We ship 1U devices to data centres, where fitters lose time, and drop metal hardware, fixing them with loose nuts and screws.
We need a tool-free dual rack mounting stud: one fastener holds one ear of a device, so each device takes two.

1. Volume: 500,000 fasteners a year.
2. Price: 0.45 euro each, complete and delivered, with tooling spread over three years.
3. Rails: EIA-310, with three square holes per 44.45 mm unit, 15.875 mm apart. Holes are 9.5 mm nominal (9.2 to 9.89), in rails 2.0 to 3.2 mm thick. One version must suit them all.
4. Device ears: 2 mm thick, with M6 slots at least 6.35 mm wide, level with the top and bottom holes.
5. Load: a device of up to 20 kg, its centre of mass 100 mm behind the ears, held for years by its two fasteners alone.
6. Fitting: by hand, with no push or squeeze above 20 N. The fitter can reach behind the rail before the device is hung. The fastener must then stay on the rail unaided while both hands hold the device.
7. Removal: by hand, and fit for 20 reuses. Anything stuck must yield to a 10 mm socket or a size 2 cross driver.
8. Room: identical fasteners may sit in the units directly above and below. Once the device is hung, a strip 18 mm wide and 25 mm deep is left behind the rail. In front of the ear there is 25 mm before the cabinet door.
9. Safety: a piece dropped into live equipment must not short it.
10. Environment: indoors, 5 to 45 °C, up to 80% humidity.
11. Mass: 8 g at most, as a pair travels in every carton.
12. Maker: a plastics moulder with a drilling and tapping bench. It has no moulds with rotating cores, and flat sections under 0.7 mm do not fill reliably.

**Design reasoning**

**What the device does to the rail**

Four studs share the 20 kg device.

- Weight: 20 × 9.81 / 4 = 49 N on each of four studs, taken as 50 N.
- Overhang: 196 N × 0.1 m / 2 = 9.8 N m a side. It presses the top of the ear toward the rail and pulls the bottom away.
- Material limits, for moist resin: 66 MPa for short loads, about 30 MPa for a pull that lasts years, and 1.5% strain for a part that snaps repeatedly.

**Decisions**

1. **One body across three holes.** Two separate studs would each need a latch in the stud's own hole. Beside a 6.2 mm collar, a 9.2 mm hole leaves (9.2 − 6.2) / 2 = 1.5 mm. A 1 mm catch needs 1 mm of travel plus at least 0.7 mm of material, so it does not fit. I put the studs in the outer holes, 31.75 mm apart, and the latch in the free middle one. This also makes one piece of two, which helps the price.

2. **Glass-filled nylon throughout, PA6-GF30.** It does not conduct. Steel studs would weigh about 3 g each (20 mm² × 18.6 mm × 7.85 mg/mm³) and take a 6 g fastener to about 11 g, over the limit. They would also add an insertion step. There are no inserts, washers or metal springs.

3. **M6 threads, because of the overhang.** The ear tips about the upper latch lip, 22 mm above the lower stud: 9.8 / 0.022 = about 450 N. The M6 thread's root is 4.7 mm across, or 17.3 mm², so the overhang alone puts 26 MPa on it. An M5 with the same root form has about 12.2 mm² and would see 37 MPa, too much for years.

4. **A plain collar carries the ear.** It is 6.2 mm across for the 6.35 mm slot, and reaches 6.05 mm from the bridge: 3.2 rail + 0.85 lip + 2 ear. No ear rests on thread. At the boss's front, 50 N at 3.15 mm gives 158 N mm on a 22.7 mm³ section, or 7 MPa. The thick root is cored from behind.

5. **Bosses that let the body lift.** Each is 9 mm wide and 1.9 mm high, below the front of the thinnest rail. It is only 7.9 mm tall, set low, so that it rests on the hole's lower edge with the stud central in a 9.5 mm hole. The body can then lift 1.3 mm in a 9.2 mm hole, enough for a 1 mm fixed catch to pass. A 9 mm tall boss would allow 0.2 mm. Fitted upside down, the studs would sit 1.6 mm low, so an arrow on the back points up.

6. **A U spring behind the rail.** The hooks span 13.65 mm and must pass 9.2 mm, so they close by 4.45 mm. A straight arm 1.35 mm thick needs √(1.5 × 1.35 × 4.45 / 0.015) = 24.5 mm to stay under 1.5%. A hook standing on the bridge has about 3 mm. A loop reaching 21.5 mm back gives two long legs and a bend to share the movement, and a place for finger and thumb. I estimate a pinch of 12 to 13 N and a strain up to 1.4%.

7. **Lips that lie under the ear.** The free lip catches 1.5 mm of rail and the fixed one 1 mm. The ear presses both onto the rail, so clamp and overhang go through them in compression and bypass the spring. On the free lip, the overhang alone gives 450 N / (1.5 × 7.7 mm) = 39 MPa. They are 0.85 mm thick before draft, which takes the fixed lip to about 0.75 mm at one edge.

8. **A fixed hook that follows the rail.** A rigid catch set for a 3.2 mm rail would stand 1.2 mm off a 2 mm one. I set the catch at 2.6 mm and let its tongue give 0.6 mm either way. A straight 1 mm tongue, loaded 7.15 mm from its root, would strain 1.5 × 1 × 0.6 / 7.15² = 1.8%. A fold at the root brings this to an estimated 1.1 to 1.2%.

9. **A long thumb nut.** Wings wider than 12.7 mm would strike the next unit's nut. The flange is therefore 11.8 mm across, and the grip comes from a length of 21.2 mm with six flutes. A 10 mm hexagon and a cross recess take the fitters' tools. On the thickest stack 8.0 mm of full thread is engaged: 450 / (π × 5.35 × 8 / 2) = 7 MPa in shear.

10. **A bridge kept narrow.** It is 43 mm long and 14.8 mm wide. A window for the spring leaves at most 2.3 mm of plate on each side, so ribs stiffen the long edges. In the middle they reach 3.2 mm back from the front face.

**Making it**

- Body: injection moulded, eight cavities. The tool parts at the bridge's front face. Two slides meet on the plane of the stud axes and form the threads, lips and loop, so no core rotates. This asks for draft, and for slits of about 1.2 mm beside the tongue to leave room for steel. The slide that forms the fixed hook's throat notches one rib by about 0.8 mm. Gates at the stud tips are hidden by the nuts.
- Thumb nut: injection moulded along its axis, sixteen cavities, then drilled 5 mm and tapped M6. The flutes deepen toward the nose so that they draw.
- Bought parts: none.

**From bag to rack**

1. Degate and condition the mouldings, then gauge stud spacing, thread and hook span.
2. Run one nut onto each stud, dry, and bag.
3. At the rack, take the nuts off. Pinch the loop, push the body in from behind while holding it up, then let go.
4. Once the body is locked, hang the device on the collars. Run on the lower nut, then the upper, and tighten them evenly, by fingers alone.

**Check against the brief**

1. Volume: to be tested. Each tool needs only 62,500 shots a year, but drilling and tapping a million nuts is still to be timed.
2. Price: not costed. One-piece body, no inserts and multi-cavity tools serve it; tapping a million nuts works against it.
3. Rails: bosses fit a 9.2 mm hole; latching at both rail limits is to be tested.
4. Ears: thickness met; the collar carries the full 2 mm on every rail. Fit not shown: the 0.15 mm of play in the narrowest slot must also take up the spacing errors of studs and slots, still to be worked out.
5. Load: not met by my sums, and to be tested. The overhang alone puts 26 MPa on the thread, but with the upper nut's clamp it can reach (450 + 180) / 17.3 = 36 MPa, and the free lip (420 + 630) / 11.6 = 90 MPa. I also estimate 35 to 55 MPa at the boss corners, above the 30 MPa I allow for years, so they will bed in at full rating. The load path must therefore change until the thread and the free lip stay within the limits I set for the resin. The bridge must also be thickened until the boss corners stay under 30 MPa, by an amount still to be worked out and at some cost in mass.
6. Hand force: not met at the nuts. Tightening to 0.5 N m takes 0.5 / 0.0115 = 43 N from finger and thumb, so the nuts must be shown to hold at 20 × 0.0115 = 0.23 N m, or their grip redesigned. Latching is to be tested; the worst estimate is a 16 N push, on a 3.2 mm rail with 9.2 mm holes. Staying on the rail unaided is not met.
7. Removal: tool fits provided; 20 reuses to be tested.
8. Room: met as drawn; the lock, the pinch stop and the new load path must keep within it. 43 mm in 44.45, flange 11.8 in 12.7, 14.8 wide, 21.5 behind, 21.2 in front.
9. Shorting: met; no metal.
10. Environment: sized on moist resin; to be tested.
11. Mass: 6 g as drawn; to be weighed again, as the new load path, thicker bridge, lock and pinch stop must share the 2 g left.
12. Maker: no rotating cores, and lips no thinner than about 0.75 mm, but not met at the throat's notch. It leaves 1.2 − 0.8 = 0.4 mm of plate between rib and window, so the plate must be thickened there to at least 0.7 mm. The lock and pinch stop are still to be shown mouldable.

**Trade-offs I accept, and hazards I do not**

- Finger torque of 0.5 N m clamps about 0.5 / (0.2 × 0.006) = 420 N, less than the full overhang pull. The upper nut's clamp can also add up to 180 N to the lower stud, and squeeze the free lip thinner, until that clamp relaxes.
- The ear stands 0.85 mm off the rail on two lips, so uneven nuts tilt it.
- A driver can break a stud, at an estimated 1.9 N m, or squeeze the lips. The fitting instructions, printed on the bag, therefore have the nuts tightened by fingers alone, and keep tools for undoing only. How far strong fingers pass 0.5 N m is still to be measured.
- Pinching until the hooks touch may leave a set in the loop, so it needs a stop just past the 4.45 mm of closing, yet to be designed.
- Before the nuts are on, a lift of about 2.5 N can free the fixed catch, and a push of about 40 N on the studs folds the tongue. Hanging 20 kg can do either and drop it, so the latched body needs a lock against both that leaves the tongue its 0.6 mm of give, to be worked out within 20 N of hand force.
- The fastener gives no earth bond. I have still to ask the buyer whether any device relies on its ears for one.

I have yet to put the new load path, bridge, lock and pinch stop into the model that follows, and each of them holds up its release.

design.py (build123d, millimetres) builds the pieces and their assembly, and ends with product, the parts list, where each made piece names the folder of its shop programs. Its other words: bodies: what moves as one, the first standing still; joints: a tree, each at 0 in the pose drawn; holds_by: the pair that keeps a setting, or hand, or load; stops: copies that meet at the end of a range; order: each copy with the way it comes from, and how far; show: about six seconds of the product at work; stands: false if it is held, hung or bolted down; mounted: what a wall, door or bench holds; comes_out: pulls right out; part_of: the larger machine; limbs: a latch, tab or flap that bends as part of its piece; yearly: how many are made in a year; spec: the ratings, loads, sizes and flows of such a product; lead: screwed in along its way; tools: tool points with their payload.

FILE: design.py
"""Tool-free dual rack mounting stud: a latching body with two studs, and two thumb nuts."""
from math import cos, radians, sin, tan

from build123d import *


DRAFT, WALL_DRAFT = 0.5, 1

# Rail of a 19-inch rack, EIA-310: three square holes in each unit. In the rack, -x is up.
RAIL_HOLE, HOLE_PITCH = 9.5, 15.875
STUD_XS = (-HOLE_PITCH, HOLE_PITCH)
RAIL_T, THICK_RAIL_T, EAR_T = 2, 3.2, 2  # the thinnest rail, the thickest, and a usual ear
LIP_T = 0.85  # the hooks' lips lie flat between rail and ear, as thin as the mould fills

# Bridge: its flat front, at y = 0, bears on the back of the rail
BRIDGE_L, BRIDGE_W, END_W = 43, 14.8, 11
WAIST_L = 20  # over this length it keeps its full width and depth
BLEND_R, CORNER_R = 25, 0.8
PLATE_T, END_T = 1.2, 1.4
RIB_DEPTH, RIB_T = 3.2, 1.4
RIB_R = 0.3
WINDOW_START, WINDOW_END, WINDOW_W, WINDOW_R = -11, 12.4, 10.2, 0.3
ARROW_X, ARROW_R, ARROW_H = -18.6, 1.2, 0.3  # points up in the rack

# Bosses enter the outer EIA-310 holes, and stay under the front of the thinnest rail
BOSS_W, BOSS_H, BOSS_CORNER_R, BOSS_EDGE_R = RAIL_HOLE - 0.5, 1.9, 0.7, 0.6
BOSS_L = 7.9  # short on top, so that the body lifts and the fixed lip passes a hole of 9.2
BOSS_DROP = (RAIL_HOLE - BOSS_L) / 2  # resting on the hole's lower edge, a boss centres its stud
SEAT_H = 2.75  # from the bridge to a nut's flange, off the rack, where the nut stops on the collar's end
COLLAR_D, COLLAR_R = 6.2, 0.2  # enters the M6 slot of the device's ear
COLLAR_END = THICK_RAIL_T + LIP_T + EAR_T  # the whole ear lies on the collar on every rail
THREAD_D, PITCH, CREST_D, THREAD_PLAY = 6, 1, 5.8, 0.08  # ISO metric M6-6g with a round root
RUN_OUT, STUD_TIP, TIP_L, TIP_D = 0.8, 18.6, 1.2, 4.5  # the thread fades into a cone at the collar
CORING_D, CORING_DEPTH, CORING_DRAFT = 3.4, 5.5, 8  # hollows the stud's thick root
THREAD_START = COLLAR_END + RUN_OUT

# U spring, whose hooks latch in the middle EIA-310 hole
BEND_T, HOOK_W, LOOP_W = 1.5, 7.8, 5.5
LEG_TAPER = 0.5  # degrees by which the legs thin from the bend
LOOP_R, LOOP_Y = 4.2, 17.3
FIXED_X = RAIL_HOLE / 2
LOOP_X = FIXED_X - LOOP_R - LOOP_Y * tan(radians(DRAFT))
SPLAY = 7.5  # degrees that the free leg stands open: the hole preloads it by about 1.5 mm
PINCH = 11  # degrees of the free leg that close the lips to pass a hole of 9.2
# Free hook: it swings forward as it is pinched, and so reaches over the thickest rail
FREE_TIP_X, FREE_REACH, FREE_STEM_T = -7.9, 2.1, 1.1
UNDERCUT = 8  # degrees that its lip leans back, so that it lies flat when latched
CURL_R, CROOK_R = 1.5, 0.3
# Fixed hook: a square catch, whose throat takes the thickest rail. At rest the catch stands midway between the thinnest and the thickest
CATCH, FIXED_REACH = 1, (RAIL_T + THICK_RAIL_T) / 2
LEAD_IN = 0.2  # a chamfer at its tip; the rest of its front is flat, and bears the ear straight over the rail
THROAT, THROAT_L, THROAT_R = THICK_RAIL_T + 0.1, 1.6, 0.2
STEM_R, STEM_TAPER = 0.5, 0.1  # the stem is rounded into the tongue, and thins toward the catch
STEM_X, LIP_X = FIXED_X - 0.3, FIXED_X + CATCH  # the stem stays clear of the hole's edge
# Tongue: it gives 0.6 either way. A push on the loop brings the catch over a thick rail, and the ear presses it down onto a thin one
SET_BACK, TONGUE_T, KNEE_R = 0.6, 1, 2
FOLD_H, FOLD_GAP, FOLD_T = 5.1, 2, 1.2  # a fold at its root keeps the strain low
FOLD_LEAN, FOLD_R = 0.05, 0.8
FOLD_X = WINDOW_END - FOLD_GAP / 2 - FOLD_LEAN

# Thumb nut
NUT_L, FLANGE_D, FLANGE_T = 21.2, 11.8, 2.3
HEX_AF = 10  # takes a 10 mm socket, ISO 272
BEVEL_START, BEVEL_END, BEVEL_R = 17.9, 19.4, 2.8
NOSE_D, NOSE_DRAFT = 8.5, 2
FLUTE_R, FLUTE_DEPTH, FLUTE_START = 1.8, 0.6, 5.8
PIP_D, PIP_H = 2, 0.3
SLOT_W, SLOT_DEPTH = 1.3, 1.2
RECESS_D, RECESS_CORE, RECESS_DRAFT = 5.4, 2.2, 4  # size 2 cross recess, ISO 4757 type Z without its fine ribs
RECESS_FLOOR_D, RECESS_DEPTH = 2.3, 2.5
NUT_TURNS = (44, 125)
COUNTERBORE_D, ENTRY = COLLAR_D + 0.3, 0.4
NIP = 0.05  # run down finger-tight, the counterbore's floor presses so far into the collar's cone
COUNTERBORE_L = COLLAR_END + (COLLAR_D - THREAD_D) / 2 - SEAT_H - NIP
TAP_DRILL = THREAD_D - PITCH
TAP_DEPTH = STUD_TIP - TIP_L - SEAT_H + 1.5 * PITCH
BORE_DEPTH = TAP_DEPTH + 1.5 * PITCH
VENT_D, VENT_END = 2.4, NUT_L - RECESS_DEPTH  # from the bore's 118 degree end into the recess

AXIS_Z = BRIDGE_W / 2


def leg(depth, lean, side, y):
    """A point of a leg at y, or where it leaves the bend. depth: 0 on its outer face, 1 on its inner one."""
    radius, a = LOOP_R - depth * BEND_T, radians(lean + depth * LEG_TAPER)
    x0, y0 = LOOP_X + side * radius * cos(a), LOOP_Y + radius * sin(a)
    return (x0, y0) if y is None else (x0 + side * (y0 - y) * tan(a), y)


def fixed_leg(depth, y=None):
    return leg(depth, DRAFT, 1, y)


def free_leg(depth, y=None):
    return leg(depth, SPLAY, -1, y)


def free_lip(x, depth):
    """A point of the free hook's lip at x. depth: 0 on its underside, 1 on its front."""
    return x, -FREE_REACH - depth * LIP_T + (free_leg(0, -FREE_REACH)[0] - x) * tan(radians(UNDERCUT))


def strip_outline(*ys):
    """The spring from the side: widest at the bridge's face, narrowing toward the bend and, by their draft, the hooks."""
    narrowing = (HOOK_W - LOOP_W) / 2 / (LOOP_Y + LOOP_R)
    half = [(y, HOOK_W / 2 - abs(y) * (narrowing if y > 0 else tan(radians(WALL_DRAFT)))) for y in ys]
    return half + [(y, -z) for y, z in reversed(half)]


def corner(sketch, point):
    return sketch.vertices().sort_by_distance(point)[0]


def fold(radius, top):
    """Three points of an arc over the top of the tongue's fold."""
    return [(FOLD_X - radius, top - radius), (FOLD_X, top), (FOLD_X + radius, top - radius)]


def spring_feature():
    """The body's U spring with both hooks, and the tongue that carries it."""
    crook, step = free_leg(0, -FREE_REACH), (free_leg(0, 0)[0] + FREE_STEM_T, 0)
    curl, front, back = free_lip(crook[0] + FREE_STEM_T, 1), -FIXED_REACH - LIP_T, SET_BACK + TONGUE_T
    inside, outside = fold(FOLD_GAP / 2, FOLD_H - FOLD_T), fold(FOLD_GAP / 2 + FOLD_T, FOLD_H)
    knee, heel, instep = fixed_leg(0, back), (inside[0][0] - FOLD_LEAN, SET_BACK), (outside[0][0] - FOLD_LEAN, back)
    ankle = (outside[2][0] + FOLD_LEAN, PLATE_T - 0.1)  # the fold's foot lies inside the plate
    with BuildPart() as spring:
        with BuildSketch() as strip:
            with BuildLine():
                ThreePointArc(fixed_leg(0), (LOOP_X, LOOP_Y + LOOP_R), free_leg(0))
                Polyline(free_leg(0), crook, free_lip(FREE_TIP_X, 0), free_lip(FREE_TIP_X, 1), curl, step, free_leg(1, 0), free_leg(1))
                ThreePointArc(free_leg(1), (LOOP_X, LOOP_Y + LOOP_R - BEND_T), fixed_leg(1))
                Polyline(fixed_leg(1), fixed_leg(1, front), (LIP_X - LEAD_IN, front), (LIP_X, front + LEAD_IN),
                         (LIP_X, SET_BACK), heel, inside[0])
                ThreePointArc(*inside)
                Polyline(inside[2], (WINDOW_END + 0.02, 0.1), (ankle[0] + 1, 0.1), (ankle[0] + 1, ankle[1]), ankle, outside[2])
                ThreePointArc(*outside)
                Polyline(outside[0], instep, knee, fixed_leg(0))
            make_face()
            for point, radius in ((crook, CROOK_R), (curl, CURL_R), (free_lip(FREE_TIP_X, 1), CROOK_R), (fixed_leg(1, front), CROOK_R),
                                  (knee, KNEE_R), (heel, FOLD_R), (instep, FOLD_R), (ankle, FOLD_R)):
                fillet(corner(strip, point), radius)
        extrude(amount=HOOK_W / 2 + 1)
        draft(spring.faces().filter_by(lambda f: abs(f.normal_at().Z) < 0.5), Plane.XY, DRAFT)
        mirror(about=Plane.XY)
        with BuildSketch(Plane.YZ):
            Polygon(*strip_outline(LOOP_Y + LOOP_R + 1, 0, front - 1), align=None)
        extrude(amount=BRIDGE_L / 2, both=True, mode=Mode.INTERSECT)
    return spring.part


def throat_feature(length):
    """The room under the fixed lip. It runs out through one rib, which it notches"""
    with BuildPart() as throat:
        with BuildSketch(Plane.XY.offset(HOOK_W / 2 + 0.1)) as room:
            with Locations((STEM_X, -FIXED_REACH)):
                Polygon((-STEM_TAPER, 0), (THROAT_L, 0), (THROAT_L, THROAT), (0, THROAT), align=None)
            fillet(room.vertices().group_by(Axis.Y)[0], THROAT_R)
            fillet(room.vertices().group_by(Axis.Y)[-1], STEM_R)
        extrude(amount=-length, taper=-DRAFT)
    return throat.part


def stud_feature():
    """One of the body's studs, along z from the bridge's face, with its moulded right-hand M6 thread."""
    collar, crest = COLLAR_D / 2, CREST_D / 2
    height = PITCH * cos(radians(30))  # of the thread's sharp V, ISO 68
    apex, clear = (THREAD_D - THREAD_PLAY) / 2 - 7 / 8 * height, crest + 0.05
    mouth = (clear - apex) * tan(radians(30))
    with BuildPart() as groove:
        with BuildSketch(Plane.XZ) as vee:
            Polygon((apex, 0), (clear, -mouth), (clear, mouth), align=None)
            fillet(corner(vee, (apex, 0)), height / 6)
        sweep(path=Edge.make_helix(PITCH, PITCH, crest), is_frenet=True)
    with BuildPart() as stud:
        with BuildSketch(Plane.XZ):
            Polygon((0, COLLAR_END), (crest, COLLAR_END), (crest, STUD_TIP - TIP_L), (TIP_D / 2, STUD_TIP), (0, STUD_TIP), align=None)
        revolve(axis=Axis.Z)
        for turn in range(round((STUD_TIP - COLLAR_END) / PITCH) + 1):
            add(Pos(0, 0, COLLAR_END + (turn - 0.7) * PITCH) * groove.part, mode=Mode.SUBTRACT)
        with BuildSketch(Plane.XZ):
            with BuildLine():
                Polyline((collar, BOSS_H + COLLAR_R), (collar, COLLAR_END), (collar - RUN_OUT, THREAD_START), (0, THREAD_START),
                         (0, BOSS_H / 2), (collar + COLLAR_R, BOSS_H / 2), (collar + COLLAR_R, BOSS_H))
                RadiusArc((collar + COLLAR_R, BOSS_H), (collar, BOSS_H + COLLAR_R), COLLAR_R)
            make_face()
        revolve(axis=Axis.Z)
        # The root's fillet ends at the boss's short side
        split(bisect_by=Plane.YZ.offset(BOSS_DROP - BOSS_L / 2 + BOSS_H * tan(radians(WALL_DRAFT))))
    return stud.part


def make_body():
    end, waist = BRIDGE_L / 2, WAIST_L / 2
    spring, throat, stud = spring_feature(), throat_feature(BRIDGE_W), stud_feature()
    back = Plane.XZ.offset(-PLATE_T)
    with BuildPart() as body:
        # Bridge, widest in the middle, hollowed at the back to leave a rib along each edge
        with BuildSketch(Plane.XZ.reverse()) as outline:
            half = [(end, END_W / 2), (waist, BRIDGE_W / 2), (-waist, BRIDGE_W / 2), (-end, END_W / 2)]
            Polygon(*half, *[(-x, -z) for x, z in half], align=None)
            fillet(outline.vertices().filter_by(lambda v: abs(v.X) < waist + 1), BLEND_R)
            fillet(outline.vertices().filter_by(lambda v: abs(v.X) > end - 1), CORNER_R)
        extrude(amount=RIB_DEPTH, taper=WALL_DRAFT)
        with BuildSketch(Plane.XZ.offset(-RIB_DEPTH)):
            offset(outline.sketch_local, -RIB_T)
        extrude(amount=RIB_DEPTH - PLATE_T, taper=WALL_DRAFT, mode=Mode.SUBTRACT)
        fillet(body.edges().filter_by(lambda e: abs(e.center().Y - PLATE_T) < 0.01), RIB_R)
        with BuildSketch() as plan:
            Polygon((-end, 0), (end, 0), (end, END_T), (waist, RIB_DEPTH), (-waist, RIB_DEPTH), (-end, END_T), align=None)
            fillet(plan.vertices().group_by(Axis.Y)[-1], BLEND_R)
        extrude(amount=BRIDGE_W, both=True, mode=Mode.INTERSECT)
        # Window, and in it the tongue that carries the spring
        with BuildSketch(Plane.XZ):
            with Locations(((WINDOW_START + WINDOW_END) / 2, 0)):
                RectangleRounded(WINDOW_END - WINDOW_START, WINDOW_W, WINDOW_R)
        extrude(amount=-RIB_DEPTH, mode=Mode.SUBTRACT)
        add(spring)
        add(throat, mode=Mode.SUBTRACT)
        # Bosses
        with BuildSketch(Plane.XZ):
            with Locations(*[(x + BOSS_DROP, 0) for x in STUD_XS]):
                RectangleRounded(BOSS_L, BOSS_W, BOSS_CORNER_R)
        extrude(amount=BOSS_H, taper=WALL_DRAFT)
        fillet(body.edges().filter_by_position(Axis.Y, -BOSS_H - 0.01, -BOSS_H + 0.01).filter_by(lambda e: abs(e.center().X) > -WINDOW_START), BOSS_EDGE_R)
        # Studs, cored from the back
        with Locations(*[Location((x, 0, 0), (90, 0, 0)) for x in STUD_XS]):
            add(stud)
        with BuildSketch(back):
            with Locations(*[(x, 0) for x in STUD_XS]):
                Circle(CORING_D / 2)
        extrude(amount=CORING_DEPTH, taper=CORING_DRAFT, mode=Mode.SUBTRACT)
        # Arrow on the back
        with BuildSketch(back):
            with Locations((ARROW_X, 0)):
                RegularPolygon(ARROW_R, 3, rotation=180)
        extrude(amount=-ARROW_H)
    return body.part


def bore_mouth():
    """The nut's entry chamfer and the counterbore that clears the collar, as (r, z)."""
    clear = COUNTERBORE_D / 2
    return [(0, 0), (clear + ENTRY, 0), (clear, ENTRY), (clear, COUNTERBORE_L - clear + THREAD_D / 2), (THREAD_D / 2, COUNTERBORE_L)]


def bore_end():
    """The nut's conical end of the bore and its vent, as (r, z)."""
    return [(VENT_D / 2, BORE_DEPTH + (TAP_DRILL - VENT_D) / 2 / tan(radians(59))), (VENT_D / 2, VENT_END), (0, VENT_END)]


def make_thumb_nut():
    """Stands on its flange, with the slot along x."""
    flange, nose, top = FLANGE_D / 2, NOSE_D / 2, Plane.XY.offset(NUT_L)
    flute_floor = HEX_AF / 2 - FLUTE_DEPTH
    with BuildPart() as flute:
        with BuildSketch(Plane.XZ):
            with Locations((0, NUT_L / 2)):
                SlotCenterToCenter(NUT_L, 2 * FLUTE_R, rotation=90)
            split(bisect_by=Plane.YZ)
        revolve(axis=Axis.Z)
    with BuildPart() as nut:
        # Hexagon, rounded down to the nose, on a flange
        with BuildSketch(Plane.XY.offset(FLANGE_T)):
            RegularPolygon(HEX_AF / 2, 6, major_radius=False)
        extrude(amount=NUT_L - FLANGE_T, taper=DRAFT)
        with BuildSketch(Plane.XZ):
            with BuildLine():
                tip = nose - (NUT_L - BEVEL_END) * tan(radians(NOSE_DRAFT))
                Polyline((nose, BEVEL_END), (tip, NUT_L), (0, NUT_L), (0, 0), (flange, 0), (flange, BEVEL_START))
                RadiusArc((nose, BEVEL_END), (flange, BEVEL_START), BEVEL_R)
            make_face()
        revolve(axis=Axis.Z, mode=Mode.INTERSECT)
        with BuildSketch():
            Circle(flange)
        extrude(amount=FLANGE_T)
        # A round-ended flute in each flat, and a pip at the end of one
        with PolarLocations(flute_floor + FLUTE_R, 6, start_angle=30):
            add(Location((0, 0, FLUTE_START), (0, -WALL_DRAFT, 0)) * flute.part, mode=Mode.SUBTRACT)
        with BuildSketch(Plane.XZ.offset(flute_floor + PIP_H)):
            with Locations((0, FLUTE_START)):
                Circle(PIP_D / 2)
        extrude(amount=-2 * PIP_H)
        # Driver slot and cross recess
        with BuildSketch(top):
            Rectangle(FLANGE_D, SLOT_W)
        extrude(amount=-SLOT_DEPTH, taper=RECESS_DRAFT, mode=Mode.SUBTRACT)
        with BuildPart(mode=Mode.SUBTRACT):
            with BuildSketch(top):
                Rectangle(FLANGE_D, SLOT_W)
                Rectangle(SLOT_W, FLANGE_D)
                Rectangle(RECESS_CORE, RECESS_CORE, rotation=45)
            extrude(amount=-RECESS_DEPTH, taper=RECESS_DRAFT)
            with Locations((0, 0, NUT_L - RECESS_DEPTH / 2)):
                Cone(RECESS_FLOOR_D / 2, RECESS_D / 2, RECESS_DEPTH, mode=Mode.INTERSECT)
        # Vented M6 bore
        with BuildSketch(Plane.XZ):
            Polygon(*bore_mouth(), (THREAD_D / 2, TAP_DEPTH), (TAP_DRILL / 2, TAP_DEPTH), (TAP_DRILL / 2, BORE_DEPTH), *bore_end(), align=None)
        revolve(axis=Axis.Z, mode=Mode.SUBTRACT)
    return nut.part


if __name__ == "__main__":
    body, nut = make_body(), make_thumb_nut()
    assembly = Compound(children=[
        Location((0, 0, AXIS_Z)) * body,  # Body-1
        *[Location((x, -SEAT_H, AXIS_Z), (90, 0, turn)) * nut for x, turn in zip(STUD_XS, NUT_TURNS)],  # Thumb nut
    ])

NUTS = [(f"nut {i}", f"Thumb nut-{i}", x) for i, x in enumerate(STUD_XS, 1)]
RUN_OFF = (STUD_TIP - SEAT_H - COUNTERBORE_L) / PITCH * 360  # the nut's thread has left the stud
ON_RACK = (RAIL_T + LIP_T + EAR_T - SEAT_H) / PITCH * 360  # clamping rail, lips and ear
RESIN = {"material": "PA6-GF30", "finish": "black plastic"}

product = {
    "name": "Tool-free dual rack mounting stud",
    "yearly": 500000,
    "pieces": {
        "Body": {"folder": "body", **RESIN, "threads": [
            {"male": True, "d": THREAD_D, "pitch": PITCH, "from": [x, -THREAD_START, 0], "to": [x, -STUD_TIP, 0]} for x in STUD_XS]},
        "Thumb nut": {"folder": "thumb_nut", **RESIN, "threads": [
            {"male": False, "d": THREAD_D, "pitch": PITCH, "from": [0, 0, COUNTERBORE_L], "to": [0, 0, TAP_DEPTH]}]},
    },
    "bodies": {"body": ["Body-1"], **{name: [copy] for name, copy, x in NUTS}},
    "joints": [{"name": name, "type": "screw", "on": "body", "moves": name, "at": [x, -SEAT_H, AXIS_Z], "axis": [0, -1, 0],
                "pitch": PITCH, "range": [0, RUN_OFF], "comes_out": True, "holds_by": [copy, "Body-1"]} for name, copy, x in NUTS],
    "stops": [{"joint": name, "at": 0, "between": [copy, "Body-1"]} for name, copy, x in NUTS],
    "limbs": [{"name": "latch", "of": "Body-1", "at": [LOOP_X, LOOP_Y + LOOP_R - BEND_T / 2, 0], "axis": [0, 0, 1], "range": [0, PINCH],
               "box": [[FREE_TIP_X - 1, -FREE_REACH - LIP_T - 1, -WINDOW_W / 2 + 0.5], [LOOP_X, LOOP_Y + LOOP_R + 1, WINDOW_W / 2 - 0.5]]}],
    "order": [{"put": ["Body-1"]},
              *[{"put": [copy], "from": [0, -1, 0], "travel": STUD_TIP, "lead": PITCH, "at": [x, -SEAT_H, AXIS_Z]} for name, copy, x in NUTS]],
    "show": [{"move": {"nut 1": RUN_OFF, "nut 2": RUN_OFF}, "seconds": 2},
             {"move": {"latch": PINCH}, "seconds": 0.8}, {"move": {"latch": 0}, "seconds": 0.5},
             {"move": {"nut 2": ON_RACK}, "seconds": 1.4}, {"move": {"nut 1": ON_RACK}, "seconds": 1.4}],
    "stands": False,
    "mounted": ["Body-1"],  # the rail holds it by its bosses and the bridge's front, never by the loop
    "part_of": "19-inch rack",
    "spec": {
        "size": [None, None, BRIDGE_W],
        "grams": 6,
        "watts": 0,
        "rated_kg": 20,  # the 1U device that a pair of these fasteners carries
        "mates": [["Body-1", "EIA-310 square 9.5, three in 1U"]],  # holes of 9.2 to 9.89, in rails 2 to 3.2 thick
        # The nuts come right off and the device goes forward; then the pinched body is lifted and drawn back
        "swap": {"pull": [0, 1, 0], "grip": "Body-1", "release": "latch", "tools": False, "undo": [copy for name, copy, x in NUTS]},
        # Each stud bears a quarter of the device. Its overhang pulls on the lower nut and presses the free lip onto the rail
        "loads": [*[{"on": "Body-1", "newtons": 50, "way": [1, 0, 0], "at": [x, -RAIL_T - LIP_T - EAR_T / 2, AXIS_Z]} for x in STUD_XS],
                  {"on": "Thumb nut-2", "newtons": 450, "way": [0, -1, 0], "at": [STUD_XS[1], -SEAT_H, AXIS_Z]}],
    },
}
